We want to sell a mobile fixture welding table to school and trade welding shops. They move the table between bays, park it, pin and clamp a frame to it, weld, and move it again. I'm planning on 400 a year. They already own fixtures with 16 mm pins on a 50.8 mm pitch, so the holes have to suit those. Every hole in the top must stay open, and they want to clamp off the sides as well. The work face should be at least 1100 x 650 mm and flat within 1 mm over any 300 mm. The whole table can't be longer than 1.4 m and must go through a 1 m doorway. The top has to line up with their fixed benches at 914 mm, give or take 3 mm, because long work lies across both.

It should carry 1,600 kg standing, plus 40 kg of clamps stored underneath, and weigh no more than 250 kg itself. One person pushes it empty on a level floor with less than 150 N, and parks it by foot, without tools, with less than 150 N. Once parked it should stay put when someone leans on the top edge with 300 N. Floors are old concrete. With a 200 kg job on it, it mustn't rock when the floor is 3 mm low under one wheel. Expect spatter, grinding grit and dropped pins, and a return lead carrying up to 300 A clipped to the top.

We're a plate and tube fabrication shop. There's no money for dies at this volume, and we have no machine that could plane a top this big. Aim for a works cost of about €1,200, so that we can sell at around €2,500.

---

**Getting a flat top without planing it**

The hole pitch sets the size. Between 1100 and 1400 mm I can have 24 pitches, 1219.2 mm, and across the table 15 pitches make 762 mm. That gives 360 holes, the outer ones 25.4 mm from the edge. It also divides neatly into four by three cells of six by five pitches.

A single 25 mm plate would be simple, but it weighs 182 kg before the holes are cut and has no sides to clamp to. I choose a box 152.4 mm deep in 9.53 mm S355: top, four aprons, three cross ribs and two long ribs. With its leg mounts the box weighs about 145 kg. In 12.7 mm plate it would gain a third, some 48 kg, and push the table past 250 kg.

Flatness has to come from the laser. The ribs' cut edges are straight, so clamping the top down on them draws out its bow, and stitch welds hold it there. Tabs and slots, with 0.2 mm of play a side at the ribs and corners, locate the plates, which saves fixtures and welder's time. The ribs run midway between hole rows, 12.6 mm clear of the hole edges. Their cells measure 305 x 254 mm and their windows let a hand in.

I size the table for 17.8 kN, against the 15.7 kN of 1,600 kg. With all of it at mid-length and only the two long aprons working over the 910 mm between legs, the moment is 17.8 x 0.91 / 4 = 4.05 kNm. That gives about 130 MPa at the rib slots. S355 yields at about 355 MPa.

A leg mount closes the bottom of each corner cell, its tabs in the aprons' lower edges. It has four M12 threads and two 160 x 42 mm chutes beside the leg's head plate, because slag and pins would otherwise collect there. The top and aprons are sanded and oiled; paint would break the welding circuit.

**The base**

Four legs, two end rails and one stretcher all come from 63.5 x 3.18 mm S235 square tube. One stock size serves the cost aim. The rails and stretcher form an H under a 3.42 mm folded shelf, so the shelf needs no frame of its own. Each rail flange has one bolt above the rail and one below, 95 mm apart, so the joint resists bending. Sleeves inside the tubes keep the M10 screws from crushing them. The parts are sawn or laser-cut, welded in jigs, powder-coated and bolted together.

**Four wheels on a bad floor**

A stiff box on four fixed wheels stands on three of them. Three castors would always touch, but a load on an unsupported corner could tip the table. Screw feet mean adjustment after every move. So each wheel gets a spring.

A spring above the wheel costs height: 125 mm of wheel and 53.5 mm of spring make 178.5 mm before any plate or swivel. I put the spring beside the wheel instead, with a rocker between them. The castor is then 183 mm high to the top of its plate. The axle lies 52.5 mm from the swivel axis and the spring rod 67 mm on the other side.

The bought die spring has a rate of 364 N/mm and is fitted 1.5 mm short of its free length. At the wheel that gives 364 x 1.5 x 67 / 52.5 = 0.70 kN before anything moves. The empty table puts at most about 0.65 kN on a wheel, so on a level floor it stands on its stops. Above 0.70 kN the wheel gives at about 0.59 kN/mm, up to a stop tube inside the spring at about 6 kN. A ready-made sprung castor would come with its own preload; here I need to set it, and the nut on the rod does that.

Forks and rockers are 4.76 mm S355, laser-cut and folded to a 7 mm inside radius so that the bends don't crack. The rocker turns on dry-running flanged bushes and ground pivot bolts. The wheels are bought: polyurethane on cast iron, with ball bearings, rated at 700 kg. I pick them by the usual rule that the ratings of three wheels should cover the full table: 20.0 kN is 6.7 kN each, or 6.8 with the shelf's 0.5 kN, against a rating of 6.9 kN. A 500 kg wheel would fall short.

**Steering and parking**

Two castors swivel at one end; two rigid ones at the other keep the table on course. With the swivels trailing inward, each carries 5.6 kN, and the 52.5 mm trail bends the kingpin with 0.29 kNm. Its 25 mm journal with a 7 mm grease way then sees about 200 MPa, against a yield of about 335 MPa for S355 bar this thick. Two 32005 taper roller bearings, back to back, take weight and moment together. Their hub stands up inside the leg, which saves about 40 mm of height. Hub and kingpin are turned, and their bearing seats are ground.

The brake has to be worked by a boot. The pedal is a folded hood over the wheel, and treading it through 20 degrees moves a shoe 3.3 mm inward, 1.5 mm of that into the tread. I estimate 1 kN on the tread. The hood sliding directly on the shoe would waste effort in friction, so it runs on two small ball bearings. The pedal's pivot lies 2.35 mm behind the shoe's line, which carries it past centre and keeps it down. Eccentric brass bushes adjust the squeeze for tread wear.

**Building it**

The top is laid face down and the ribs, aprons and leg mounts are fitted, clamped and welded from the middle outward. Castors are built on the bench. The stretcher joins the rails, the shelf is screwed on from below through the tubes and takes the nameplate on its front lip, then the legs and castors follow. The finished top is lowered on and held by sixteen M12 bolts. These end below the lowest apron holes.

**Check against the brief**

- Work face: met, 1219 x 762 mm. Length: met, 1219 mm, with the pedals inside that.
- Doorway: met. The width is at most 825 mm, with both released pedals swung out sideways.
- Holes: all open in the top, 360 bores of 16.1 mm on the 50.8 mm pitch. With 0.1 mm of play, the pins' fit after laser error and weld shrinkage isn't shown: fixtures are to be tried on the first tops, and the bores opened toward 16.2 mm if they bind. On the front apron a 292 x 100 mm nameplate would cover or partly cover 18 of 72. Shops want to clamp there, so the plate sits on the shelf's front lip, cut to 40 mm high to fit the lip's 44 mm flat.
- Flatness: to be tested on the first welded tops.
- Height: met empty, at 914.4 mm, and within 3 mm up to roughly 600 kg placed centrally. Missed at 1,600 kg, where the springs let the middle of the top down 6 to 7 mm. That is the price of wheels that follow the floor. Off centre it comes sooner: 200 kg over one wheel loads it with about 2.1 kN and sinks it (2.1 - 0.7) / 0.59 = 2.4 mm, and the top's corner beyond it about 3 mm. Each leg needs a screw foot, clear of the swivelling castors and wound down by hand before more than 600 kg goes on, or 200 kg well off centre. I have to ask the buyer whether shops will accept that.
- Load: met standing with the load centred, by the sums above. Missed off centre: 200 mm toward a long side, two wheels carry (15.7 x 479 / 559 + 1.1) / 2 = 7.3 kN each, over their 6.9 kN. The screw feet must take that, and be sized for it. With the load centred, the rocker's neck sees about 170 MPa, but I expect a local peak close to yield at its bend relief. That peak has to be worked out before release, and the neck deepened if it yields. The table must not be rolled over kerbs fully loaded, as a break would drop the job. The 1,600 kg is for standing, so the nameplate says so in white lettering and allows 200 kg for rolling, which with the table's own weight is about a fifth of the 20.0 kN.
- Shelf: met. With all 40 kg spread along one long edge, 258 mm out from the stretcher, the deck sees about 65 MPa, against 235 MPa for S235.
- Mass: met as drawn, at about 227 kg by adding up the parts. The changes still to be drawn may add 22 kg at most.
- Push: to be tested.
- Pedal: to be tested; I estimate 60 N to tread it.
- Leaning: the legs stay under 50 MPa. The brake needs a friction coefficient of about 0.15 at the tread, to be tested. Staying put is missed: the pedal locks the wheel but not the swivel, so a hard push can swing a braked castor round and shift that end by up to 105 mm. Both swivels need a lock that holds at any angle, worked by foot within the 150 N; the wheels' grip on gritty concrete is to be tested with it. Room for the lock is still to be checked, as the spring rods swing past only 3 mm below the heads of the castor bolts.
- Rocking: met for a job placed centrally. With 200 kg there the springs take up at least 4 mm under one wheel, however the swivels stand. Missed if the job stands well toward the corner opposite the low wheel, which can then hang. Empty they take up only about 1 mm. For a job in that corner the screw feet have to be down, and I have to ask the buyer about that too.
- Welding current: met. 300 A through the top's narrowest section, about 4,960 mm², is 0.06 A/mm²; a 70 mm² copper lead runs at 4.3.
- Spatter, grit and pins: the chutes let slag and pins out of the corner cells, and the swivel and brake-roller bearings are sealed. The rocker's bushes and the brake's slide are open to grit; their wear is to be tested, and covers drawn if they suffer.
- Cost: not costed. Self-locating laser-cut plates, one tube size, bought wheels and springs, no dies and no planing all serve it. Before release I need prices for the bought, turned and ground parts, and our own hours, to set against the €1,200.

**Still to be drawn**

The model that follows lacks these changes:
- Swivel locks: no table is sold without them.
- Screw feet: release waits for the buyer's answer.

design.py (build123d, millimetres) builds the pieces and their assembly, and ends with product, the parts list, where each made piece names the folder of its shop programs. Part 1 of 2:

FILE: design.py
"""Mobile fixture welding table, 48 x 30 x 36 in, on four spring castors."""
import math

from build123d import *


# Stock
PLATE, CASTOR_T, SHELF_T, SHEET = 9.53, 4.76, 3.42, 3.04  # 3/8 in, 3/16 in, 10 and 11 gauge
TUBE, WALL, TUBE_R = 63.5, 3.18, 4.8  # 2-1/2 in square tube
PLAY = 0.2  # a side, between laser-cut faces
LEAD_IN = 1.5  # chamfer at the start of a turned thread
CLEAR = {8: 9, 10: 11, 12: 13.5}  # clearance holes
SIDES = (-1, 1)
CORNERS = [(sx, sy) for sx in SIDES for sy in SIDES]

# Top: a box of tabbed plates; heights on aprons and ribs count from its lower edge
LENGTH, WIDTH, HEIGHT, DEPTH = 1219.2, 762, 914.4, 152.4
BORE, PITCH = 16.1, 50.8  # system 16 bores, 16 +0.2; fixtures on two bolts must be of the 2 in pitch, not of the metric 50
BOX_Z, WEB, SLOT = HEIGHT - DEPTH, DEPTH - PLATE, PLATE + 2 * PLAY
CELL_X, CELL_Y = 6 * PITCH, 5 * PITCH
RIBS_X, RIBS_Y = (-CELL_X, 0, CELL_X), (-CELL_Y / 2, CELL_Y / 2)
TOP_TAB, SLIT, TAB_SINK = 38.1, 1, 0.8  # root gap beside edge tabs; rib tabs end under the face
RIB_TAB, RIB_TAB_NOTCH = 25.4, 6.35
RIB_TAB_AT = (PLATE + RIB_TAB / 2, WEB - PLATE - RIB_TAB / 2)
CORNER_TAB, CORNER_TAB_AT = 19, (22.2, WEB - 22.2)
WINDOW_H, WINDOW_POST, WINDOW_R = 89, 63.5, 25  # hand holes in the ribs
CHUTE, CHUTE_PITCH = (160, 42), 224  # slag and dropped pins leave a corner cell on both sides of the head plate
MOUNT_L, MOUNT_W = CELL_X - 1.5 * PLATE, CELL_Y - 1.5 * PLATE  # inside of a corner cell
MOUNT_X, MOUNT_Y = LENGTH / 2 - PLATE - MOUNT_L / 2, WIDTH / 2 - PLATE - MOUNT_W / 2
RECESS_X, RECESS_Y, WELD_NOTCH = 254, 203.2, 50.8

# Base
LEG_X, LEG_Y, LEG_L = MOUNT_X, 279.4, 560
HEAD, HEAD_BOLTS = 177.8, 127
MOUNT_TAPS = [(sx * HEAD_BOLTS / 2, LEG_Y - MOUNT_Y + sy * HEAD_BOLTS / 2) for sx, sy in CORNERS]
FOOT_L, FOOT_W, FOOT_BOLTS = 158, 111, (128, 80)
FOOT_DRAIN = 56  # also passes a swivel's hub
LEG_Z = BOX_Z - PLATE - LEG_L
RAIL_Z, FLANGE_L, FLANGE_BOLTS = 287, 127, 95
CRUSH_SLEEVE, SLEEVE_HOLE = (16, CLEAR[10], TUBE - WALL), 16.5  # keeps a frame screw from denting the tube
RAIL_L, STRETCHER_L = 2 * (LEG_Y - PLATE) - TUBE, 2 * (LEG_X - PLATE) - TUBE
SHELF_L, SHELF_W, SHELF_LIP, TONGUE_L, TONGUE_W, SHELF_R = 826, 580, 50.8, 972, 416, 6
SHELF_SLOT, SHELF_SLOT_PITCH = (152.4, 9.5), (152.4, 228.6)
SHELF_HOLE, SHELF_HOLE_X, SHELF_HOLE_Y = 5, 203.2, 158.8  # tapped M5
SHELF_TAPS = [(sx * LEG_X, sy * SHELF_HOLE_Y) for sx, sy in CORNERS] + [(s * SHELF_HOLE_X, 0) for s in SIDES]
SHELF_CLEAR, KEY_HOLE = 6.5, 13  # screws from inside the tubes end below the shelf's face
NAME_L, NAME_H, NAME_Z, NAME_SCREWS = 292, 40, -SHELF_LIP / 2 - SHELF_T, 254  # on the flat of the shelf's front lip

# Castor: origin on the floor under the leg, the wheel trails toward +x
CASTOR_Z = LEG_Z - PLATE - CASTOR_T  # underside of its plate
WHEEL_R, WHEEL_W, SHOULDER_R, CORE_R, GUARD_D = 62.5, 50, 50, 40, 75
WHEEL_BORE, WHEEL_SEAT, WHEEL_BEARING_W = 20, 47, 14  # two bearings 6204
AXLE, PIVOT = (52.5, WHEEL_R), (0, 72)
AXLE_HOLE, FORK_HOLE = 12.3, 10.2
BUSH_BORE, BUSH_OD, BUSH_L, BUSH_FLANGE, BUSH_WALL = 15, 17, 9, 23, 1  # the rocker's dry-running bushes, in reamed holes
FORK_W, PEDAL_W, GAP, FORK_LEG = 84, 87, 0.5, 60
FORK_IN = FORK_W - 2 * CASTOR_T
ROCKER_W = FORK_IN - 2 * (BUSH_WALL + PLAY)
ROCKER_IN = ROCKER_W - 2 * CASTOR_T
HUB_L = ROCKER_IN - 2 * CASTOR_T  # the axle nut, at 40 Nm, draws the cheeks on to the wheel's inner rings
FLOOR_X, FLOOR_Z, NOSE_Z, NOSE_R = (-91, -40), 81.5, 137, 25
CASTOR_BEND = 7 + CASTOR_T  # outside radius of the folds in forks and rockers; S355 cracks under 1.5 t inside
GUSSET_X, GUSSET_H = -22, 75
ROCKER_R, ROCKER_TAIL_Z, ROCKER_BELLY, ROCKER_CORNER, ROCKER_SWING = 25, 54, (8, 37.5), 8, 9.5
PIVOT_JOURNAL, PIVOT_THREAD, PIVOT_SOCKET = (BUSH_BORE - 0.04, BUSH_L + PLAY), (10, 19), (6, 6)  # diameter or flats, length
AXLE_SLEEVE = (WHEEL_BORE - 0.07, AXLE_HOLE, HUB_L - GAP)

# Suspension: the rocker's tail pulls the rod down against a die spring, 55 long when free.
# A wheel gives from 0.7 kN, just over its share of the empty table (0.9 more for each turn of the nut), and meets the stop at 5.9 kN
ROD_X, ROD_D, ROD_L, ROD_TOP, ROD_THREAD = -67, 14, 115, 170, 35
FLOOR_HOLE, WEB_HOLE = 14.5, 16
ANCHOR_D, ANCHOR_L, ANCHOR_STEP = 25, 61, (6.5, 7.5)  # a step at each end, length and depth, clears the rocker's bends
ANCHOR_Z = FLOOR_Z - CASTOR_T - ANCHOR_D / 2
SPRING_OD, SPRING_ID, SPRING_L, SPRING_COILS, SPRING_WIRE, CAP_D = 39.5, 20.5, 53.5, 6, 6, 49
SEAT_Z = FLOOR_Z + 2 * CASTOR_T  # on a disc that doubles the fork's floor
CAP_Z = SEAT_Z + SPRING_L
TILT = math.radians(ROCKER_SWING)
ROD_TRAVEL = (PIVOT[1] - ANCHOR_Z) * (1 / math.cos(TILT) - 1) - ROD_X * math.tan(TILT)
STOP_TUBE = (20, 15, SPRING_L - ROD_TRAVEL)  # guides the spring and ends its travel

# Swivel: the kingpin turns in two taper roller bearings 32005, back to back in a hub that stands up inside the leg
# Grease rises through the kingpin, passes down both bearings and leaves by the seal, whose lip faces the dirt
TAPER_BORE, TAPER_OD, TAPER_T, TAPER_CW, TAPER_R = 25, 47, 15, 11.5, 0.6  # bore, outside, width in all and of the cup, corner radius
TAPER_ROLLER, TAPER_N, TAPER_ANGLE, TAPER_LEAN = 5.2, 19, 16, 14  # rollers; the cup's raceway and the rollers' axes from the shaft's
TAPER_APEX, TAPER_S = -65.17, 74.43  # height where the cones meet, and from there to a roller's middle
SEAL_D, SEAL_W = 30, 7
HUB_D, HUB_COLLAR, HUB_RIB, HUB_LIP, CUP_SEAT = 54, (58, 3), (41, 3), 2.5, TAPER_OD - 0.03  # the cups' seats are ground to P7
HUB_Z = CASTOR_Z - HUB_COLLAR[1]
RIB_Z = HUB_Z + SEAL_W + GAP + TAPER_T
CONE_Z = RIB_Z + HUB_RIB[1] + TAPER_T  # the upper cone's back
HUB_H = CONE_Z + HUB_LIP - HUB_Z
SWIVEL_D, SWIVEL_T, SWIVEL_GAP = 96, 7.94, 1
RIGID_TOP, SWIVEL_TOP = CASTOR_Z, HUB_Z - SWIVEL_GAP - SWIVEL_T  # of the forks
KINGPIN = [(56, 6), (40, SWIVEL_T), (SEAL_D, SWIVEL_GAP + SEAL_W + GAP),  # diameter and length of head, spigot, seal's land,
           (TAPER_BORE + 0.01, 2 * TAPER_T - 1), (TAPER_BORE, 15.5)]  # journal (k6) and M25 x 1.5
KINGPIN_Z = SWIVEL_TOP - KINGPIN[0][1]
KINGPIN_NUT, GREASE_CAP = (38, 10.5), (16.5, 0.8)  # diameter and height; height and wall
GREASE_WAY, NIPPLE_TAP = 7, (8, 8)

# Brake: the pedal's flat hood is a cam; it runs over two ball-bearing rollers on a sliding shoe, and presses that on to the tread.
# The pedal turns on two greased eccentric bushes behind the shoe's line, which puts it past centre when it is down.
# With the axle nut slack, their hexagons set the squeeze: 0.9 less for a large wheel, 2.6 more for a worn one
PEDAL_X, PEDAL_Z, PEDAL_R, PEDAL_HEEL, PEDAL_SWING = (47.5, 126), 139.5, 21.5, (72, 66), 20
HOOD_R, LEAN, PEDAL_IN = PEDAL_Z - SHEET - WHEEL_R, math.radians(PEDAL_SWING), PEDAL_W - 2 * SHEET
ECCENTRIC, PEDAL_HOLE = 2.5, 20.2
PEDAL_PIVOT = (AXLE[0] + ECCENTRIC, AXLE[1])
PEDAL_HEX, PEDAL_SPIGOT = (24, (PEDAL_IN - ROCKER_W) / 2 - PLAY), (PEDAL_HOLE - PLAY, SHEET + 2 * PLAY)  # flats or diameter, length
ROLLER_BORE, ROLLER_D, ROLLER_W, ROLLER_Y, ROLLER_PIN, PIN_DEPTH = 6, 19, 6, 30, 20, 12  # bearings 626, tight on m6 dowels that reach the pedal's cheeks
ROLLER_R = HOOD_R - ROLLER_D / 2 + ECCENTRIC * math.sin(LEAN)  # from the axle, with the brake on
SHOE_LIFT = (HOOD_R - ROLLER_D / 2) / math.cos(LEAN) - ROLLER_R
SHOE_W, SHOE_END_R, SHOE_TOP_R, SHOE_CORNER, SQUEEZE = PEDAL_IN - 2 * GAP, 35, ROLLER_R + 7.5, 10, 1.5  # 1 kN on the tread
POCKET_D, POCKET_DEPTH, POCKET_Y = 5, 8, 29.6
EAR_W, EAR_R, EAR_SLOT_R, EAR_SEAT_R = (58, 28), 52, 31, 29
EAR_SLOT = PLATE + 0.8  # the shoe is plate as rolled, and slides in two welded ears
RETURN_OD, RETURN_WIRE, RETURN_COILS, RETURN_FREE = 4.6, 0.6, 14, 22.5
RETURN_L = SHOE_END_R + SHOE_LIFT + POCKET_DEPTH - EAR_SEAT_R
STOP_R, STOP_HEAD = 49.5, 8.5  # a screw in the shoe ends both strokes in a slot of the pedal's far cheek
STOP_UP = Vector(AXLE) + Vector(math.sin(LEAN), math.cos(LEAN)) * (STOP_R + SHOE_LIFT)
STOP_DOWN = Vector(PEDAL_PIVOT) + Vector(-ECCENTRIC * math.cos(LEAN), STOP_R - ECCENTRIC * math.sin(LEAN))

# Metric fasteners: across flats, head height, nut height, lock nut height
HEX = {8: (13, 5.3, 6.8, 9.2), 10: (16, 6.4, 8.4, 11.4), 12: (18, 7.5, 10.8, 14.4), 14: (21, 8.8, 12.8, 17)}
WASHER = {10: (20, 10.5, 2), 12: (24, 13, 2.5)}
LOCK_WASHER = (21.1, 13.1, 2.5)

# Material and finish of the made pieces; the top plate and aprons are belt-sanded and stay bare and oiled, to carry the welding current
MADE = [
    ("structural steel S355", "bright steel", ["Top plate", "Long apron", "Short apron", "Long rib", "Cross rib", "Leg mount"]),
    ("mild steel S235", "black paint", ["Nameplate", "Leg", "Head plate", "Foot plate", "End rail", "Stretcher", "Flange", "Crush sleeve", "Shelf"]),
    ("structural steel S355", "zinc steel", ["Rigid plate", "Rigid fork", "Swivel plate", "Swivel hub", "Kingpin", "Swivel head", "Swivel fork",
                                             "Rocker", "Spring cap", "Spring seat", "Fork gusset", "Spring rod", "Rod anchor", "Thread guard",
                                             "Brake guard", "Brake shoe"]),
    ("mild steel S235", "zinc steel", ["Brake pedal", "Pedal cheek", "Stop tube"]),
    ("free-cutting steel 11SMnPb30", "zinc steel", ["Axle sleeve"]),
    ("alloy steel 42CrMo4", "zinc steel", ["Pivot bolt"]),  # bar as sold quenched and tempered
    ("brass C360", "brass", ["Pedal bush"]),
    ("stainless steel 304", "stainless steel", ["Return spring"])]

UP, DOWN = (Align.CENTER, Align.CENTER, Align.MIN), (Align.CENTER, Align.CENTER, Align.MAX)
RISING, CUT = (Align.CENTER, Align.MIN), Mode.SUBTRACT


def make_top_plate():
    crossings = [(x, y) for x in RIBS_X for y in RIBS_Y]
    with BuildPart() as top:
        with BuildSketch():
            Rectangle(LENGTH, WIDTH)
            with Locations(*crossings):  # cross slots for the ribs' tabs
                Rectangle(TOP_TAB + 2 * PLAY, SLOT, mode=CUT)
                Rectangle(SLOT, TOP_TAB + 2 * PLAY, mode=CUT)
            with Locations(*[(x, s * WIDTH / 2) for x in RIBS_X for s in SIDES]):  # notches for the aprons' tabs
                Rectangle(TOP_TAB, 2 * (PLATE + PLAY), mode=CUT)
            with Locations(*[(s * LENGTH / 2, y) for y in RIBS_Y for s in SIDES]):
                Rectangle(2 * (PLATE + PLAY), TOP_TAB, mode=CUT)
            with GridLocations(PITCH, PITCH, round(LENGTH / PITCH), round(WIDTH / PITCH)):
                Circle(BORE / 2, mode=CUT)
        extrude(amount=PLATE)
    return top.part


def make_apron(length, ribs, mount, recess, corner_tabs):
    with BuildPart() as apron:
        with BuildSketch():
            Rectangle(length - 2 * PLATE * corner_tabs, WEB, align=RISING)
            with Locations(*[(s * (length - PLATE) / 2, y) for s in SIDES for y in CORNER_TAB_AT]):
                if corner_tabs:
                    Rectangle(PLATE, CORNER_TAB)
                else:
                    Rectangle(PLATE, CORNER_TAB + 2 * PLAY, mode=CUT)
            with Locations(*[(x, WEB) for x in ribs]):
                Rectangle(TOP_TAB - 2 * SLIT, PLATE, align=RISING)
            with Locations(*[(x, y) for x in ribs for y in RIB_TAB_AT]):
                Rectangle(SLOT, RIB_TAB + 2 * PLAY, mode=CUT)
            with Locations((-mount, 0), (mount, 0)):
                Rectangle(recess, PLATE, align=RISING, mode=CUT)
            with Locations((0, DEPTH / 2)), GridLocations(PITCH, PITCH, round(length / PITCH), 3):
                Circle(BORE / 2, mode=CUT)
        extrude(amount=PLATE)
    return apron.part


def make_long_apron():
    return make_apron(LENGTH, RIBS_X, MOUNT_X, RECESS_X, True)


def make_short_apron():
    return make_apron(WIDTH, RIBS_Y, MOUNT_Y, RECESS_Y, False)


def make_rib(length, cell, crossings, mount, recess, halving):
    with BuildPart() as rib:
        with BuildSketch():
            Rectangle(length - 2 * PLATE, WEB, align=RISING)
            with Locations(*[(s * (length - PLATE) / 2, y) for s in SIDES for y in RIB_TAB_AT]):
                Rectangle(PLATE, RIB_TAB)
            with Locations(*[(s * length / 2, y) for s in SIDES for y in RIB_TAB_AT]):  # forked for a plug weld
                Rectangle(2 * RIB_TAB_NOTCH, PLATE, mode=CUT)
            with Locations(*[(x, WEB) for x in crossings]):
                Rectangle(TOP_TAB, PLATE - TAB_SINK, align=RISING)
            with Locations(*[(x, halving) for x in crossings]):
                Rectangle(SLOT, WEB + 2 * PLAY + 2 * PLATE * (halving > 0), mode=CUT)
            with Locations((-mount, 0), (mount, 0)):
                Rectangle(recess, PLATE, align=RISING, mode=CUT)
            with Locations((0, WEB / 2)), GridLocations(cell, 0, len(crossings) + 1, 1):
                RectangleRounded(cell - WINDOW_POST, WINDOW_H, WINDOW_R, mode=CUT)
        extrude(amount=PLATE)
    return rib.part


def make_long_rib():
    return make_rib(LENGTH, CELL_X, RIBS_X, MOUNT_X, RECESS_X, 0)


def make_cross_rib():
    return make_rib(WIDTH, CELL_Y, RIBS_Y, MOUNT_Y, RECESS_Y, DEPTH)


def make_leg_mount():
    with BuildPart() as mount:
        with BuildSketch():
            Rectangle(MOUNT_L - 2 * PLAY, MOUNT_W - 2 * PLAY)
            Rectangle(RECESS_X - 2 * SLIT, MOUNT_W + 2 * PLATE)
            Rectangle(MOUNT_L + 2 * PLATE, RECESS_Y - 2 * SLIT)
            with GridLocations(0, MOUNT_W + 2 * PLATE, 1, 2):
                Rectangle(WELD_NOTCH, 2 * PLATE, mode=CUT)
            with GridLocations(MOUNT_L + 2 * PLATE, 0, 2, 1):
                Rectangle(2 * PLATE, WELD_NOTCH, mode=CUT)
            with GridLocations(CHUTE_PITCH, 0, 2, 1):
                SlotOverall(*CHUTE, rotation=90, mode=CUT)
        extrude(amount=PLATE)
        with Locations(*MOUNT_TAPS):
            Hole(12 / 2)  # tapped M12; the bolts end below the aprons' lowest holes
    return mount.part


def make_nameplate():
    """Lettered in white with the loads: 1,600 kg standing, 200 kg rolling"""
    with BuildPart() as plate:
        with BuildSketch():
            RectangleRounded(NAME_L, NAME_H, 6)
            with GridLocations(NAME_SCREWS, 0, 2, 1):
                Circle(5.5 / 2, mode=CUT)  # clears M5
        extrude(amount=SHEET)
    return plate.part


def make_bolted_plate(length, width, thickness, pattern, bolt, centre_hole=0):
    with BuildPart() as plate:
        with BuildSketch():
            RectangleRounded(length, width, 2)
            with GridLocations(*pattern, 2, 2 if pattern[1] else 1):
                Circle(CLEAR[bolt] / 2, mode=CUT)
            if centre_hole:
                Circle(centre_hole / 2, mode=CUT)
        extrude(amount=thickness)
    return plate.part


def make_head_plate():
    return make_bolted_plate(HEAD, HEAD, PLATE, (HEAD_BOLTS, HEAD_BOLTS), 12)


def make_foot_plate():
    return make_bolted_plate(FOOT_L, FOOT_W, PLATE, FOOT_BOLTS, 8, FOOT_DRAIN)


def make_flange():
    return make_bolted_plate(FLANGE_L, TUBE, PLATE, (FLANGE_BOLTS, 0), 10)


def make_tube(length, bolts, shelf_holes):
    """Along z from its middle; a flange is bolted to the +y wall, and the shelf to the +x wall."""
    with BuildPart() as tube:
        with BuildSketch():
            RectangleRounded(TUBE, TUBE, TUBE_R)
            RectangleRounded(TUBE - 2 * WALL, TUBE - 2 * WALL, TUBE_R - WALL, mode=CUT)
        extrude(amount=length / 2, both=True)
        for z in bolts:
            with Locations(Plane((0, TUBE / 2, z), z_dir=(0, 1, 0))):
                CounterBoreHole(CLEAR[10] / 2, SLEEVE_HOLE / 2, 2 * WALL)
        for z in shelf_holes:
            with Locations(Plane((-TUBE / 2, 0, z), z_dir=(-1, 0, 0))):
                CounterBoreHole(SHELF_CLEAR / 2, KEY_HOLE / 2, 2 * WALL)
    return tube.part


LEG = (LEG_L, [RAIL_Z - LEG_Z - LEG_L / 2 + s * FLANGE_BOLTS / 2 for s in SIDES], [])
RAIL = (RAIL_L, [s * FLANGE_BOLTS / 2 for s in SIDES], [s * SHELF_HOLE_Y for s in SIDES])
STRETCHER = (STRETCHER_L, [], [s * SHELF_HOLE_X for s in SIDES])


def make_leg():
    return make_tube(*LEG)


def make_end_rail():
    return make_tube(*RAIL)


def make_stretcher():
    return make_tube(*STRETCHER)


def make_channel(cheek, web, width, t, r, span, z, up, both=True):
    """A folded U or L. The web's outer face lies at z; the cheeks rise (up = 1) or hang (-1) from bends of outside radius r."""
    with BuildPart() as channel:
        with BuildSketch(Plane.YZ.offset(span[0])):
            with Locations((width / 2 - r, z + up * r)):
                Circle(r)
                Circle(r - t, mode=CUT)
            with Locations((width / 2 - r / 2, z + up * r / 2)):
                Rectangle(r, r, mode=Mode.INTERSECT)
        extrude(amount=span[1] - span[0])
        with BuildSketch(Plane.XZ.offset(-width / 2)):
            add(cheek)
        extrude(amount=t)
        if both:
            mirror(about=Plane.XZ)
        with BuildSketch(Plane.XY.offset(z)):
            add(web)
        extrude(amount=up * t)
    return channel.part


def shelf_fold():
    with BuildSketch() as lip:
        with Locations((0, -SHELF_LIP)):
            Rectangle(SHELF_L, SHELF_LIP - 2 * SHELF_T, align=RISING)
        fillet(lip.vertices().group_by(Axis.Y)[0], SHELF_R)
    with BuildSketch() as deck:
        Rectangle(SHELF_L, SHELF_W - 4 * SHELF_T)
        RectangleRounded(TONGUE_L, TONGUE_W, SHELF_R)  # its ends lie on the rails, between the legs
        with GridLocations(*SHELF_SLOT_PITCH, 6, 2):
            SlotOverall(*SHELF_SLOT, rotation=90, mode=CUT)
    return lip.sketch, deck.sketch, SHELF_W, SHELF_T, 2 * SHELF_T, (-SHELF_L / 2, SHELF_L / 2), 0, -1


def make_shelf():
    with BuildPart() as shelf:
        add(make_channel(*shelf_fold()))
        with Locations(*SHELF_TAPS):
            Hole(SHELF_HOLE / 2)
        with Locations(*[Plane((s * NAME_SCREWS / 2, -SHELF_W / 2, NAME_Z), z_dir=(0, -1, 0)) for s in SIDES]):  # for the nameplate
            Hole(SHELF_HOLE / 2, 2 * SHELF_T)
    return shelf.part


def make_rigid_plate():
    return make_bolted_plate(FOOT_L, FOOT_W, CASTOR_T, FOOT_BOLTS, 8)


def make_swivel_plate():
    return make_bolted_plate(FOOT_L, FOOT_W, CASTOR_T, FOOT_BOLTS, 8, HUB_D + PLAY)


def castor_fold(cheek, width, hole, up):
    with BuildSketch() as web:
        with Locations((sum(FLOOR_X) / 2, 0)):
            Rectangle(FLOOR_X[1] - FLOOR_X[0], width - 2 * CASTOR_BEND)
        with Locations((ROD_X, 0)):
            Circle(hole / 2, mode=CUT)
    return cheek, web.sketch, width, CASTOR_T, CASTOR_BEND, FLOOR_X, FLOOR_Z, up


def fork_fold(top):
    (nose, heel), leg, bend = FLOOR_X, FORK_LEG / 2, FLOOR_Z + CASTOR_BEND
    with BuildSketch() as cheek:
        Polygon((nose, bend), (-leg, bend), (-leg, FLOOR_Z), (leg, FLOOR_Z), (leg, top), (-leg, top), (-leg, NOSE_Z), (nose, NOSE_Z), align=None)
        fillet(cheek.vertices().group_by(Axis.X)[0].sort_by(Axis.Y)[-1], NOSE_R)
        with Locations((0, FLOOR_Z)):
            Circle(leg)
        with Locations(((heel - leg) / 2, bend)):
            Circle((-leg - heel) / 2, mode=CUT)  # bend relief
        with Locations(PIVOT):
            Circle(FORK_HOLE / 2, mode=CUT)
    return castor_fold(cheek.sketch, FORK_W, FLOOR_HOLE, 1)


def make_rigid_fork():
    return make_channel(*fork_fold(RIGID_TOP))


def make_fork_gusset():
    """Braces the rigid fork's cheeks against side loads"""
    with BuildPart() as gusset:
        Box(FORK_IN - PLAY, GUSSET_H, CASTOR_T, align=(Align.CENTER, Align.MAX, Align.MIN))
    return gusset.part


def make_swivel_fork():
    return make_channel(*fork_fold(SWIVEL_TOP))


def rocker_fold():
    (tail, heel), leg, bend = FLOOR_X, FORK_LEG / 2, FLOOR_Z - CASTOR_BEND
    low, high = WHEEL_R - ROCKER_R, WHEEL_R + ROCKER_R
    with BuildSketch() as cheek:
        with BuildLine():
            FilletPolyline((tail, bend), (tail, ROCKER_TAIL_Z), ROCKER_BELLY, (AXLE[0], low), radius=ROCKER_CORNER)
            ThreePointArc((AXLE[0], low), (AXLE[0] + ROCKER_R, WHEEL_R), (AXLE[0], high))
            FilletPolyline((AXLE[0], high), (-leg, high), (-leg, bend), radius=ROCKER_CORNER)
            SagittaArc((-leg, bend), (heel, bend), CASTOR_T / 2)  # bend relief, kept shallow for the cheek's strength
            Line((heel, bend), (tail, bend))
        make_face()
        with Locations(AXLE):
            Circle(AXLE_HOLE / 2, mode=CUT)
    return castor_fold(cheek.sketch, ROCKER_W, WEB_HOLE, -1)


def make_rocker():
    with BuildPart() as rocker:
        add(make_channel(*rocker_fold()))
        with Locations(across(PIVOT, 0, 1)):
            Hole(BUSH_OD / 2)
    return rocker.part


def pedal_cheek(top):
    (front, toe), bend = PEDAL_X, PEDAL_Z - 2 * SHEET
    with BuildSketch() as cheek:
        Polygon((front, bend), (AXLE[0] - PEDAL_R + GAP, PEDAL_HEEL[1]), PEDAL_HEEL, (toe, bend), align=None)
        if top > bend:
            with Locations(((front + toe) / 2, bend)):
                Rectangle(toe - front, top - bend, align=RISING)
        with Locations(AXLE):
            Circle(PEDAL_R)
        with Locations(PEDAL_PIVOT):
            Circle(PEDAL_HOLE / 2, mode=CUT)
    return cheek.sketch


def pedal_fold():
    with BuildSketch() as hood:
        with Locations((sum(PEDAL_X) / 2, -PEDAL_W / 2)):
            Rectangle(PEDAL_X[1] - PEDAL_X[0], PEDAL_W - 2 * SHEET, align=RISING)
    return pedal_cheek(PEDAL_Z - 2 * SHEET), hood.sketch, PEDAL_W, SHEET, 2 * SHEET, PEDAL_X, PEDAL_Z, -1, False


def make_brake_pedal():
    return make_channel(*pedal_fold())  # so deep a U would hit the punch: its far cheek is welded on


def make_pedal_cheek():
    run = STOP_UP - STOP_DOWN
    with BuildPart() as cheek:
        with BuildSketch():
            add(pedal_cheek(PEDAL_Z - SHEET))
            with Locations(STOP_DOWN + run / 2):
                SlotOverall(run.length + STOP_HEAD, STOP_HEAD + 2 * GAP, rotation=math.degrees(math.atan2(run.Y, run.X)), mode=CUT)
        extrude(amount=SHEET)
    return cheek.part


def make_brake_guard():
    """A thread guard with a forked ear along y that guides the shoe and seats its spring."""
    foot, tip = EAR_W[0] / 2, EAR_W[1] / 2
    with BuildPart() as guard:
        with BuildSketch():
            Polygon((-foot, 0), (foot, 0), (tip, EAR_R), (-tip, EAR_R), align=None)
            Circle(GUARD_D / 2)
            Circle(AXLE_HOLE / 2, mode=CUT)
            for width, floor in (EAR_SLOT, EAR_SLOT_R), (POCKET_D, EAR_SEAT_R):
                with Locations((0, floor)):
                    Rectangle(width, EAR_R, align=RISING, mode=CUT)
        extrude(amount=CASTOR_T)
    return guard.part


def make_brake_shoe():
    """Drawn about the axle, with the brake on"""
    with BuildPart() as shoe:
        with BuildSketch():
            with Locations((0, SHOE_END_R)):
                Rectangle(SHOE_W, ROLLER_R - ROLLER_D / 2 - 2 * GAP - SHOE_END_R, align=RISING)
                Rectangle(2 * ROLLER_Y, SHOE_TOP_R - SHOE_END_R, align=RISING)
            with BuildSketch(mode=CUT) as arch:  # its flat roof bears on the tread's crown
                Rectangle(WHEEL_W + 2, WHEEL_R - SQUEEZE, align=RISING)
                chamfer(arch.vertices().group_by(Axis.Y)[-1], SHOE_CORNER)
        extrude(amount=PLATE)
        with Locations(*[Plane((s * POCKET_Y, SHOE_END_R, PLATE / 2), z_dir=(0, -1, 0)) for s in SIDES]):
            Hole(POCKET_D / 2, POCKET_DEPTH)
        with Locations(*[Plane((s * ROLLER_Y, ROLLER_R, PLATE / 2), z_dir=(s, 0, 0)) for s in SIDES]):
            Hole(ROLLER_BORE / 2, PIN_DEPTH)
        with Locations(Plane((-SHOE_W / 2, STOP_R, PLATE / 2), z_dir=(-1, 0, 0))):
            Hole(5 / 2, SHOE_W / 2)  # tapped M5
    return shoe.part


def make_ring(outside, bore, length):
    with BuildPart() as ring:
        Cylinder(outside / 2, length, align=UP)
        Hole(bore / 2)
    return ring.part


def make_thread_guard():
    return make_ring(GUARD_D, AXLE_HOLE, CASTOR_T)


def make_spring_cap():
    return make_ring(CAP_D, FLOOR_HOLE, CASTOR_T)


def make_spring_seat():
    return make_ring(SPRING_OD + 4, FLOOR_HOLE, CASTOR_T)


def make_stop_tube():
    return make_ring(*STOP_TUBE)


def make_crush_sleeve():
    return make_ring(*CRUSH_SLEEVE)


def make_pedal_bush():
    with BuildPart() as bush:
        with BuildSketch():
            RegularPolygon(PEDAL_HEX[0] / 2, 6, major_radius=False)
        extrude(amount=-PEDAL_HEX[1])
        Cylinder(PEDAL_SPIGOT[0] / 2, PEDAL_SPIGOT[1], align=UP)
        with Locations((-ECCENTRIC, 0)):
            Hole(AXLE_HOLE / 2)
    return bush.part


def make_axle_sleeve():
    return make_ring(*AXLE_SLEEVE)


def make_pivot_bolt():
    """Its journal is drawn tight against the fork, held by a key in its socket; the bushes' flanges locate the rocker"""
    with BuildPart() as bolt:
        Cylinder(PIVOT_JOURNAL[0] / 2, PIVOT_JOURNAL[1], align=UP)
        with Locations((0, 0, PIVOT_JOURNAL[1])):
            Cylinder(PIVOT_THREAD[0] / 2, PIVOT_THREAD[1], align=UP)  # M10
        chamfer(bolt.edges().sort_by(Axis.Z)[-1], LEAD_IN)
        Cylinder(PIVOT_SOCKET[0] / 2, PIVOT_SOCKET[1], align=UP, mode=CUT)
        with BuildSketch():
            RegularPolygon(PIVOT_SOCKET[0] / 2 + 0.05, 6, major_radius=False)
        extrude(amount=PIVOT_SOCKET[1] - 1, mode=CUT)
    return bolt.part


def make_spring_rod():
    with BuildPart() as rod:
        Cylinder(ROD_D / 2, ROD_L, align=UP)  # M14 at its upper end
        chamfer(rod.edges().sort_by(Axis.Z)[-1], LEAD_IN)
    return rod.part


def make_rod_anchor():
    """Rocks under the rocker's web and spreads the rod's pull to its cheeks, which meet its square ends and keep the rod from turning"""
    length, depth = ANCHOR_STEP
    with BuildPart() as anchor:
        Cylinder(ANCHOR_D / 2, ANCHOR_L)
        with Locations(*[(0, (depth - ANCHOR_D) / 2, s * (ANCHOR_L - length) / 2) for s in SIDES]):
            Box(ANCHOR_D, depth, length, mode=CUT)
        with Locations(Plane.XZ):
            Hole(ROD_D / 2)
    return anchor.part


def make_swivel_head():
    return make_ring(SWIVEL_D, KINGPIN[1][0] + PLAY, SWIVEL_T)


def make_swivel_hub():
    with BuildPart() as hub:
        Cylinder(HUB_COLLAR[0] / 2, HUB_COLLAR[1], align=UP)
        Cylinder(HUB_D / 2, HUB_H, align=UP)
        with Locations((0, 0, HUB_H)):
            CounterBoreHole(HUB_RIB[0] / 2, CUP_SEAT / 2, TAPER_T + HUB_LIP)
        Cylinder(CUP_SEAT / 2, RIB_Z - HUB_Z, align=UP, mode=CUT)
    return hub.part


def make_kingpin():
    with BuildPart() as pin:
        z = 0
        for d, length in KINGPIN:
            with Locations((0, 0, z)):
                Cylinder(d / 2, length, align=UP)
            z += length
        chamfer(pin.edges().sort_by(Axis.Z)[-1], LEAD_IN)
        with Locations(Plane.YX):
            CounterBoreHole(GREASE_WAY / 2, NIPPLE_TAP[0] / 2, NIPPLE_TAP[1])  # tapped M8 x 1
    return pin.part


def make_return_spring():
    return make_ring(RETURN_OD, RETURN_OD - 2 * RETURN_WIRE, RETURN_L)


# Bought parts
def make_tread():
    with BuildPart() as tread:
        with BuildSketch(Plane.XZ):
            with BuildLine():
                side = Polyline((SHOULDER_R, WHEEL_W / 2), (CORE_R, WHEEL_W / 2), (CORE_R, -WHEEL_W / 2), (SHOULDER_R, -WHEEL_W / 2))
                ThreePointArc(side @ 1, (WHEEL_R, 0), side @ 0)
            make_face()
        revolve(axis=Axis.Z)
    return tread.part


def make_wheel_core():
    with BuildPart() as core:
        Cylinder(CORE_R, WHEEL_W - 10)
        Cylinder(WHEEL_SEAT / 2 + 5, HUB_L - 2)
        with Locations(Pos(0, 0, HUB_L / 2), Rot(180, 0, 0) * Pos(0, 0, HUB_L / 2)):
            CounterBoreHole(WHEEL_SEAT / 2 - 2, WHEEL_SEAT / 2, WHEEL_BEARING_W + 1)
    return core.part


def make_wheel_bearings():
    with BuildPart() as bearings:
        Cylinder(WHEEL_BORE / 2 + 3, HUB_L)  # inner rings and their spacers
        with Locations(*[(0, 0, s * ((HUB_L - WHEEL_BEARING_W) / 2 - 1)) for s in SIDES]):
            Cylinder(WHEEL_SEAT / 2, WHEEL_BEARING_W)
        Hole(WHEEL_BORE / 2)
    return bearings.part


def make_die_spring():
    pitch, mean = SPRING_L / SPRING_COILS, (SPRING_OD + SPRING_ID) / 4
    with BuildPart() as spring:
        with BuildLine():
            Helix(pitch, SPRING_L, mean)
        with BuildSketch(Plane.XZ):
            with Locations((mean, 0)):
                RectangleRounded((SPRING_OD - SPRING_ID) / 2, SPRING_WIRE, 2)
        sweep(is_frenet=True)
        Box(CAP_D, CAP_D, SPRING_L, align=UP, mode=Mode.INTERSECT)  # ground ends
    return spring.part


def make_taper_outer_ring():
    slope = math.tan(math.radians(TAPER_ANGLE))
    with BuildPart() as ring:
        Cylinder(TAPER_OD / 2, TAPER_CW, align=UP)
        fillet(ring.edges().filter_by(GeomType.CIRCLE).sort_by(Axis.Z)[0], TAPER_R)
        Cone(0.04 - TAPER_APEX * slope, 0.04 + (TAPER_CW - TAPER_APEX) * slope, TAPER_CW, align=UP, mode=CUT)
    return ring.part


def make_taper_inner_ring():
    half = math.radians(TAPER_ANGLE - TAPER_LEAN)  # the roller's own taper
    slope = math.tan(math.radians(TAPER_LEAN) - half)
    long, low, high = 0.68 * TAPER_T, 0.13 * TAPER_T, 0.81 * TAPER_T  # the raceway lies between two ribs
    r_low, r_high = (low - TAPER_APEX) * slope + 0.05, (high - TAPER_APEX) * slope + 0.05
    cage = (TAPER_BORE + TAPER_OD) / 4 + 0.2 * TAPER_ROLLER
    flare = 0.41 * TAPER_T * math.tan(math.radians(TAPER_LEAN))
    with BuildPart() as ring:
        with Locations((0, 0, (low + high) / 2)):
            Cone(cage - flare, cage + flare, 0.82 * TAPER_T)
            Cone(cage - flare - 0.12 * TAPER_ROLLER, cage + flare - 0.12 * TAPER_ROLLER, 0.82 * TAPER_T, mode=CUT)
        with Locations(*[Rot(0, 0, 360 * k / TAPER_N) * Pos(0, 0, TAPER_APEX) * Rot(0, TAPER_LEAN, 0) * Pos(0, 0, TAPER_S) for k in range(TAPER_N)]):
            Cone((TAPER_S - long / 2) * math.tan(half), (TAPER_S + long / 2) * math.tan(half), long)
        with BuildSketch(Plane.XZ):
            Polygon((TAPER_BORE / 2, 0), (r_low + 0.12 * TAPER_ROLLER, 0), (r_low + 0.12 * TAPER_ROLLER, low), (r_low, low), (r_high, high),
                    (r_high + 0.35 * TAPER_ROLLER, high), (r_high + 0.35 * TAPER_ROLLER, TAPER_T), (TAPER_BORE / 2, TAPER_T), align=None)
        revolve(axis=Axis.Z)
        fillet(ring.edges().filter_by(GeomType.CIRCLE).group_by(Axis.Z)[-1].sort_by(SortBy.RADIUS)[0], TAPER_R)
    return ring.part


def make_seal():
    r, room = SEAL_D / 2, (TAPER_OD - SEAL_D) / 2
    case = [(0.93, 0), (1, 0.1), (1, 0.9), (0.93, 1), (0.76, 1), (0.72, 0.95), (0.72, 0.28)]
    lip = [(0.3, 0.28), (0.25, 0.42), (0.3, 0.56), (0.3, 0.76), (0.36, 0.8), (0.36, 0.88), (0.3, 0.95), (0.23, 0.95), (0, 0.72), (0.205, 0.28), (0.22, 0)]
    with BuildPart() as seal:
        with BuildSketch(Plane.XZ):
            Polygon(*[(r + a * room, b * SEAL_W) for a, b in case], *[(r + a * SEAL_W, b * SEAL_W) for a, b in lip], align=None)
        revolve(axis=Axis.Z)
    return seal.part


def make_kingpin_nut():
    with BuildPart() as nut:
        add(make_ring(KINGPIN_NUT[0], TAPER_BORE, KINGPIN_NUT[1]))
        chamfer(nut.edges().group_by(Axis.Z)[0].sort_by(SortBy.RADIUS)[-1], 2.5)
        with PolarLocations(KINGPIN_NUT[0] / 2, 4):
            Box(4, 5, KINGPIN_NUT[1], align=UP, mode=CUT)  # for a hook spanner
    return nut.part


def make_grease_cap():
    height, wall = GREASE_CAP
    with BuildPart() as cap:
        Cylinder(TAPER_OD / 2, height, align=UP)
        fillet(cap.edges().sort_by(Axis.Z)[-1], 3)
        offset(amount=-wall, openings=cap.faces().sort_by(Axis.Z)[0])
    return cap.part


def make_grease_nipple():
    with BuildPart() as nipple:
        Cylinder(NIPPLE_TAP[0] / 2, 5.5, align=DOWN)
        with BuildSketch():
            RegularPolygon(9 / 2, 6, major_radius=False, rotation=30)
        extrude(amount=12.5)
        with BuildSketch(Plane.XY.offset(8)):
            Polygon((0, 0), (12, 0), (12, 1.6), (9.4, 3.25), (8.3, 3.25), (7.3, 2.45), (5.9, 2.45), (4.5, 3), (0, 3), align=None)
        revolve(axis=Axis((0, 0, 8), (1, 0, 0)))
        Cylinder(2.5 / 2, 16, mode=CUT)
    return nipple.part


def make_pivot_bush():
    with BuildPart() as bush:
        Cylinder(BUSH_FLANGE / 2, BUSH_WALL, align=UP)
        Cylinder(BUSH_OD / 2, BUSH_L - BUSH_WALL, align=DOWN)
        Hole(BUSH_BORE / 2)
    return bush.part


def make_roller_pin():
    with BuildPart() as pin:
        Cylinder(ROLLER_BORE / 2, ROLLER_PIN, align=UP)
        chamfer(pin.edges().filter_by(GeomType.CIRCLE), 0.6)
    return pin.part


def hexagon(d, height):
    flats = HEX[d][0]
    with BuildPart() as prism:
        Cylinder(0.58 * flats, height, align=UP)
        chamfer(prism.edges().filter_by(GeomType.CIRCLE), 0.075 * flats)
        with BuildSketch():
            RegularPolygon(flats / 2, 6, major_radius=False)
        extrude(amount=height, mode=Mode.INTERSECT)
    return prism.part


def make_bolt(d, length):
    with BuildPart() as bolt:
        add(hexagon(d, HEX[d][1]))
        Cylinder(d / 2, length, align=DOWN)
        chamfer(bolt.edges().sort_by(Axis.Z)[0], 0.6)
    return bolt.part


def make_nut(d):
    with BuildPart() as nut:
        add(hexagon(d, HEX[d][2]))
        Cylinder(0.46 * HEX[d][0], HEX[d][3], align=UP)
        fillet(nut.edges().group_by(Axis.Z)[-1], 0.1 * d)
        Hole(d / 2)
    return nut.part


def make_socket_screw(d, length, head, height, key, edge):
    with BuildPart() as screw:
        Cylinder(head / 2, height, align=UP)
        fillet(screw.edges().sort_by(Axis.Z)[-1], edge)
        with BuildSketch(Plane.XY.offset(height)):
            RegularPolygon(key / 2, 6, major_radius=False)
        extrude(amount=-0.55 * height, mode=CUT)
        Cylinder(d / 2, length, align=DOWN)
        chamfer(screw.edges().sort_by(Axis.Z)[0], 0.6)
    return screw.part


def make_lock_washer():
    with BuildPart() as washer:
        add(make_ring(*LOCK_WASHER))
        with Locations(Location((LOCK_WASHER[0] / 2, 0, 1), (30, 0, 0))):
            Box(10, 0.6, 10, mode=CUT)
    return washer.part


def at(x, y, z, axis=(0, 0, 1), x_dir=None):
    """The place of a copy whose z axis points along axis."""
    return Plane((x, y, z), x_dir or ((0, 1, 0) if axis[0] else (1, 0, 0)), axis).location


def across(point, y, s):
    """A place on a castor's cross axis through point, y from the middle on side s, facing outward."""
    return at(point[0], s * y, point[1], (0, s, 0))


def placed(piece, hosts, *places):
    """Copies of a piece, at the given places on each host."""
    return [host * place * piece for host in hosts for place in places or [Pos()]]


def copies(i, *names, n=1):
    """The names of the copies on host i, which has n of each."""
    return [f"{name}-{n * i + k + 1}" for name in names for k in range(n)]


def point(place, x, y, z):
    return (place * Pos(x, y, z)).position


def joint(name, kind, on, origin, axis, **more):
    return {"name": name, "type": kind, "on": on, "moves": name, "at": origin, "axis": axis, **more}


def put(names, *moves):
    """A step of assembly; the moves lead from the place outward."""
    return {"put": names, "path": moves} if moves else {"put": names}


def group(name, *steps):
    return {"group": name, "steps": steps}

if __name__ == "__main__":
    legs = [Pos(sx * LEG_X, sy * LEG_Y) for sx, sy in CORNERS]
    castors = [leg * Rot(0, 0, 90 - 90 * sx) for leg, (sx, _) in zip(legs, CORNERS)]
    swivels, rigids = castors[:2], castors[2:]
    head_bolts = [leg * p * at(0, 0, BOX_Z - PLATE, (0, 0, -1)) for leg in legs for p in GridLocations(HEAD_BOLTS, HEAD_BOLTS, 2, 2)]
    mounts = [at(sx * MOUNT_X, sy * MOUNT_Y, BOX_Z, x_dir=(sy, 0, 0)) for sx, sy in CORNERS]
    foot_bolts = [leg * p for leg in legs for p in GridLocations(*FOOT_BOLTS, 2, 2)]
    flanges = [at(sx * LEG_X, sy * RAIL_L / 2, RAIL_Z, (0, sy, 0), (0, 0, 1)) for sx, sy in CORNERS]
    flanges += [at(s * STRETCHER_L / 2, 0, RAIL_Z, (s, 0, 0)) for s in SIDES]
    frame_bolts = [flange * Pos(s * FLANGE_BOLTS / 2, 0) for flange in flanges for s in SIDES]
    hub, ear = across(AXLE, 0, 1), Location((AXLE[0], 0, AXLE[1]), (0, PEDAL_SWING, 0))
    over, deck, pedal_out = Rot(180, 0, 0), Pos(0, 0, RAIL_Z + TUBE / 2 + SHELF_T), PEDAL_W / 2 + PLAY
    lip = deck * at(0, -SHELF_W / 2, NAME_Z, (0, -1, 0))
    tapers = [Pos(0, 0, RIB_Z) * over, Pos(0, 0, RIB_Z + HUB_RIB[1])]
    shoe = ear * Pos(0, 0, SHOE_LIFT)
    rollers = [shoe * across((0, ROLLER_R), ROLLER_Y + GAP, s) for s in SIDES]

    assembly = Compound(children=[
        Pos(0, 0, HEIGHT - PLATE) * make_top_plate(),  # Top plate-1
        *placed(make_long_apron(), [Rot(0, 0, a) for a in (0, 180)], at(0, PLATE - WIDTH / 2, BOX_Z, (0, -1, 0))),  # Long apron
        *placed(make_short_apron(), [Rot(0, 0, a) for a in (180, 0)], at(LENGTH / 2 - PLATE, 0, BOX_Z, (1, 0, 0))),  # Short apron
        *placed(make_long_rib(), [at(0, y + PLATE / 2, BOX_Z, (0, -1, 0)) for y in RIBS_Y]),  # Long rib
        *placed(make_cross_rib(), [at(x - PLATE / 2, 0, BOX_Z, (1, 0, 0)) for x in RIBS_X]),  # Cross rib
        *placed(make_leg_mount(), mounts),  # Leg mount
        lip * make_nameplate(),  # Nameplate-1
        *placed(make_socket_screw(5, 6, 9.5, 2.75, 3, 2.3), [lip], *[Pos(s * NAME_SCREWS / 2, 0, SHEET) for s in SIDES]),  # Nameplate screw

        *placed(make_leg(), [leg * Rot(0, 0, 90 + 90 * sy) for leg, (_, sy) in zip(legs, CORNERS)], Pos(0, 0, LEG_Z + LEG_L / 2)),  # Leg
        *placed(make_head_plate(), legs, Pos(0, 0, BOX_Z - PLATE)),  # Head plate
        *placed(make_foot_plate(), legs, Pos(0, 0, LEG_Z - PLATE)),  # Foot plate
        *placed(make_ring(*WASHER[12]), head_bolts),  # Head washer
        *placed(make_lock_washer(), head_bolts, Pos(0, 0, WASHER[12][2])),  # Head lock washer
        *placed(make_bolt(12, 30), head_bolts, Pos(0, 0, WASHER[12][2] + LOCK_WASHER[2])),  # Head bolt
        *placed(make_end_rail(), [at(s * LEG_X, 0, RAIL_Z, (0, -s, 0), (0, 0, 1)) for s in SIDES]),  # End rail
        at(0, 0, RAIL_Z, (1, 0, 0), (0, 0, 1)) * make_stretcher(),  # Stretcher-1
        *placed(make_flange(), flanges),  # Flange
        *placed(make_crush_sleeve(), frame_bolts, Pos(0, 0, PLATE)),  # Crush sleeve
        *placed(make_socket_screw(10, 90, 16, 10, 8, 0.9), frame_bolts, Pos(0, 0, PLATE + TUBE)),  # Frame screw
        *placed(make_ring(*WASHER[10]), frame_bolts, over),  # Frame washer
        *placed(make_nut(10), frame_bolts, over * Pos(0, 0, WASHER[10][2])),  # Frame nut
        deck * make_shelf(),  # Shelf-1
        *placed(make_socket_screw(5, 6, 9.5, 2.75, 3, 2.3), [deck], *[Pos(x, y, -SHELF_T - WALL) * over for x, y in SHELF_TAPS]),  # Shelf screw

        *placed(make_bolt(8, 25), foot_bolts, at(0, 0, CASTOR_Z, (0, 0, -1))),  # Castor bolt
        *placed(make_nut(8), foot_bolts, Pos(0, 0, LEG_Z)),  # Castor nut
        *placed(make_rigid_plate(), rigids, Pos(0, 0, CASTOR_Z)),  # Rigid plate
        *placed(make_rigid_fork(), rigids),  # Rigid fork
        *placed(make_fork_gusset(), rigids, at(GUSSET_X, 0, RIGID_TOP, (1, 0, 0))),  # Fork gusset
        *placed(make_swivel_plate(), swivels, Pos(0, 0, CASTOR_Z)),  # Swivel plate
        *placed(make_swivel_hub(), swivels, Pos(0, 0, HUB_Z)),  # Swivel hub
        *placed(make_taper_outer_ring(), swivels, *tapers),  # Taper bearing cup
        *placed(make_taper_inner_ring(), swivels, *tapers),  # Taper bearing cone
        *placed(make_seal(), swivels, Pos(0, 0, HUB_Z + SEAL_W) * over),  # Swivel seal
        *placed(make_grease_cap(), swivels, Pos(0, 0, CONE_Z - HUB_LIP)),  # Grease cap
        *placed(make_kingpin(), swivels, Pos(0, 0, KINGPIN_Z)),  # Kingpin
        *placed(make_kingpin_nut(), swivels, Pos(0, 0, CONE_Z)),  # Kingpin nut
        *placed(make_grease_nipple(), swivels, Pos(0, 0, KINGPIN_Z) * over),  # Grease nipple
        *placed(make_swivel_head(), swivels, Pos(0, 0, SWIVEL_TOP)),  # Swivel head
        *placed(make_swivel_fork(), swivels),  # Swivel fork
        *placed(make_rocker(), castors),  # Rocker
        *placed(make_pivot_bush(), castors, *[across(PIVOT, ROCKER_W / 2, s) for s in SIDES]),  # Pivot bush
        *placed(make_pivot_bolt(), castors, *[across(PIVOT, FORK_IN / 2 - PIVOT_JOURNAL[1], s) for s in SIDES]),  # Pivot bolt
        *placed(make_nut(10), castors, *[across(PIVOT, FORK_W / 2, s) for s in SIDES]),  # Pivot nut
        *placed(make_spring_seat(), castors, Pos(ROD_X, 0, SEAT_Z - CASTOR_T)),  # Spring seat
        *placed(make_die_spring(), castors, Pos(ROD_X, 0, SEAT_Z)),  # Spring
        *placed(make_stop_tube(), castors, Pos(ROD_X, 0, SEAT_Z)),  # Stop tube
        *placed(make_spring_cap(), castors, Pos(ROD_X, 0, CAP_Z)),  # Spring cap
        *placed(make_nut(14), castors, Pos(ROD_X, 0, CAP_Z + CASTOR_T)),  # Preload nut
        *placed(make_spring_rod(), castors, Pos(ROD_X, 0, ROD_TOP - ROD_L)),  # Spring rod
        *placed(make_rod_anchor(), castors, across((ROD_X, ANCHOR_Z), 0, 1)),  # Rod anchor
        *placed(make_tread(), castors, hub),  # Wheel tread
        *placed(make_wheel_core(), castors, hub),  # Wheel core
        *placed(make_wheel_bearings(), castors, hub),  # Wheel bearings
        *placed(make_axle_sleeve(), castors, hub * Pos(0, 0, -AXLE_SLEEVE[2] / 2)),  # Axle sleeve
        *placed(make_thread_guard(), rigids, *[across(AXLE, HUB_L / 2, s) for s in SIDES]),  # Thread guard
        *placed(make_brake_guard(), swivels, *[ear * at(0, y, 0, (0, -1, 0)) for y in (-HUB_L / 2, ROCKER_IN / 2)]),  # Brake guard
        *placed(make_bolt(12, 110), swivels, across(AXLE, pedal_out, 1) * Rot(0, 0, 30)),  # Brake axle
        *placed(make_bolt(12, 90), rigids, across(AXLE, ROCKER_W / 2, -1) * Rot(0, 0, 30)),  # Axle
        *placed(make_nut(12), [c * across(AXLE, pedal_out, -1) for c in swivels] + [c * across(AXLE, ROCKER_W / 2, 1) for c in rigids]),  # Axle nut
        *placed(make_brake_pedal(), swivels),  # Brake pedal
        *placed(make_pedal_cheek(), swivels, across((0, 0), PEDAL_W / 2 - SHEET, -1)),  # Pedal cheek
        *placed(make_pedal_bush(), swivels, *[across(PEDAL_PIVOT, PEDAL_IN / 2 - PLAY, s) for s in SIDES]),  # Pedal bush
        *placed(make_brake_shoe(), swivels, shoe * at(-PLATE / 2, 0, 0, (1, 0, 0))),  # Brake shoe
        *placed(make_roller_pin(), swivels, *[shoe * across((0, ROLLER_R), SHOE_W / 2 - GAP - ROLLER_PIN, s) for s in SIDES]),  # Roller pin
        *placed(make_ring(10.2, ROLLER_BORE, ROLLER_W), swivels, *rollers),  # Roller inner ring
        *placed(make_ring(ROLLER_D, 10.8, ROLLER_W), swivels, *rollers),  # Roller outer ring
        *placed(make_socket_screw(5, 10, STOP_HEAD, 5, 4, 0.5), swivels, shoe * across((0, STOP_R), SHOE_W / 2, -1)),  # Pedal stop screw
        *placed(make_return_spring(), swivels, *[ear * Pos(0, s * POCKET_Y, EAR_SEAT_R) for s in SIDES]),  # Return spring
    ])

    pieces = {name: {"folder": name.lower().replace(" ", "_"), "material": material, "finish": finish}
              for material, finish, names in MADE for name in names}
    pieces |= {name: {"bought": size, "finish": "zinc steel"} for name, size in {
        "Head washer": "ISO7089 M12", "Head bolt": "ISO4017 M12x30", "Frame screw": "ISO4762 M10x90",
        "Frame washer": "ISO7089 M10", "Frame nut": "ISO7040 M10", "Castor bolt": "ISO4017 M8x25", "Castor nut": "ISO7040 M8",
        "Pivot nut": "ISO7040 M10", "Preload nut": "ISO7040 M14", "Axle nut": "ISO7040 M12", "Pedal stop screw": "ISO4762 M5x10"}.items()}
    pieces |= {name: {"bought": size, "finish": finish} for name, size, finish in [
        ("Shelf screw", "ISO7380 M5x6", "blackened steel"), ("Nameplate screw", "ISO7380 M5x6", "blackened steel"),
        ("Roller pin", "ISO2338 6x20", "ground steel"),
        ("Roller inner ring", "BEARING 626", "ground steel"), ("Roller outer ring", "BEARING 626", "ground steel")]}  # sealed, 2RS
    wheel = "heavy-duty crowned wheel 125 x 50, Vulkollan 92 Shore A on cast iron, bore 20, hub 53, ball-bearing, 700 kg"  # three carry the full table
    taper_bearing = "taper roller bearing 32005, 25 x 47 x 15"
    pieces |= {name: dict(zip(("bought", "material", "finish", "grams"), data)) for name, data in {
        "Head lock washer": ("spring lock washer M12, DIN 127 B, 12.2 x 21.1 x 2.5", "zinc steel", "zinc steel", 4),
        "Axle": ("hexagon bolt with plain shank M12 x 90, ISO 4014, class 8.8", "zinc steel", "zinc steel", 92),
        "Brake axle": ("hexagon bolt with plain shank M12 x 110, ISO 4014, class 8.8", "zinc steel", "zinc steel", 110),
        "Pivot bush": ("flanged composite bush 15 x 17 x 9, flange 23", "mild steel strip with sintered bronze and PTFE lining", "tin-plated steel", 4.8),
        "Spring": ("die spring heavy duty, hole 40, rod 20, 55 long, 364 N/mm", "spring steel", "#d2aa14 paint", 200),
        "Wheel tread": (wheel, "rubber PU", "#c81414 plastic", 380),
        "Wheel core": (wheel, "cast iron", "dark grey paint", 1000),
        "Wheel bearings": (wheel, "bearing steel", "steel", 250),
        "Taper bearing cup": (taper_bearing, "bearing steel 100Cr6", "ground steel", 36),
        "Taper bearing cone": (taper_bearing, "bearing steel 100Cr6", "ground steel", 74),
        "Swivel seal": ("rotary shaft seal 30 x 47 x 7, type A, nbr", "rubber", "black rubber", 15),
        "Kingpin nut": ("self-locking slotted bearing nut GUK M25 x 1.5, 38 x 10.5", "zinc steel", "zinc steel", 42),
        "Grease cap": ("pressed steel hub grease cap for a 47 bore, 16.5 high", "zinc steel", "zinc steel", 25),
        "Grease nipple": ("grease nipple M8x1, DIN 71412 C, 90 degrees", "zinc steel", "zinc steel", 9)}.items()}
    for name, male, d, pitch, start, end in [("Axle", True, 12, 1.75, -90, -60), ("Brake axle", True, 12, 1.75, -110, -80),
                                             ("Grease nipple", True, 8, 1, -5.5, 0), ("Kingpin nut", False, TAPER_BORE, 1.5, 0, KINGPIN_NUT[1])]:
        pieces[name]["threads"] = [{"male": male, "d": d, "pitch": pitch, "from": [0, 0, start], "to": [0, 0, end]}]

    # MIG welds: stitches inside the top, plugs in its forked tabs and in the rod anchors, a corner seam on the pedals, fillets elsewhere.
    # The crush sleeves are tacked on a mandrel and dressed flush; a gauge bar in their slots lines up the brake guards
    aprons, tubes = copies(0, "Long apron", "Short apron", n=2), ["End rail-1", "End rail-2", "Stretcher-1"]
    long_ribs, cross_ribs = copies(0, "Long rib", n=2), copies(0, "Cross rib", n=3)
    welds = [("Top plate-1", b) for b in aprons + long_ribs + cross_ribs]
    welds += [(a, b) for a in aprons[:2] + long_ribs for b in aprons[2:] + cross_ribs]
    welds += [(f"Leg mount-{i + 1}", b) for i in range(4) for b in (aprons[i % 2], aprons[2 + i // 2], long_ribs[i % 2], cross_ribs[i // 2 * 2])]
    welds += [copies(i, *pair) for i in range(4) for pair in [("Leg", "Head plate"), ("Leg", "Foot plate"), ("Spring rod", "Rod anchor")]]
    welds += [copies(i, *pair) for i in range(2) for pair in [
        ("Rigid plate", "Rigid fork"), ("Rigid plate", "Fork gusset"), ("Rigid fork", "Fork gusset"), ("Swivel plate", "Swivel hub"),
        ("Swivel head", "Kingpin"), ("Swivel head", "Swivel fork"), ("Brake pedal", "Pedal cheek")]]
    welds += list(zip(copies(0, "Swivel fork", "Rigid fork", n=2), copies(0, "Spring seat", n=4)))
    welds += [(tube, flange) for i, tube in enumerate(tubes) for flange in copies(i, "Flange", n=2)]
    welds += [(tube, sleeve) for i, tube in enumerate(copies(0, "Leg", n=4) + tubes[:2]) for sleeve in copies(i, "Crush sleeve", n=2)]
    welds += [(f"Rocker-{i + 1}", guard) for i in range(2) for guard in copies(i, "Brake guard", n=2)]
    presses = [(f"{host}-{i + 1}", part) for host, hosts, name, n in [
        ("Swivel hub", 2, "Taper bearing cup", 2), ("Swivel hub", 2, "Swivel seal", 1), ("Swivel hub", 2, "Grease cap", 1), ("Kingpin", 2, "Taper bearing cone", 2),
        ("Rocker", 4, "Pivot bush", 2), ("Brake shoe", 2, "Roller pin", 2), ("Roller pin", 4, "Roller inner ring", 1)]
        for i in range(hosts) for part in copies(i, name, n=n)]
    joins = [[*pair, "weld"] for pair in welds] + [[*pair, "press"] for pair in presses]

    def fit_sleeves(i):
        return put(copies(i, "Crush sleeve", n=2), -2 * TUBE * Plane(flanges[i]).z_dir)

    def from_sides(i, way, *names):
        return [put(copies(k, *names), (0, s * way * 20, 0)) for k, s in enumerate(SIDES, 2 * i)]

    # The castors: what moves, and how each is built
    bodies, joints, stops, followers, springs, order = {"frame": []}, [], [], [], [], []
    above, below = (0, 0, 140), (0, 0, -140)
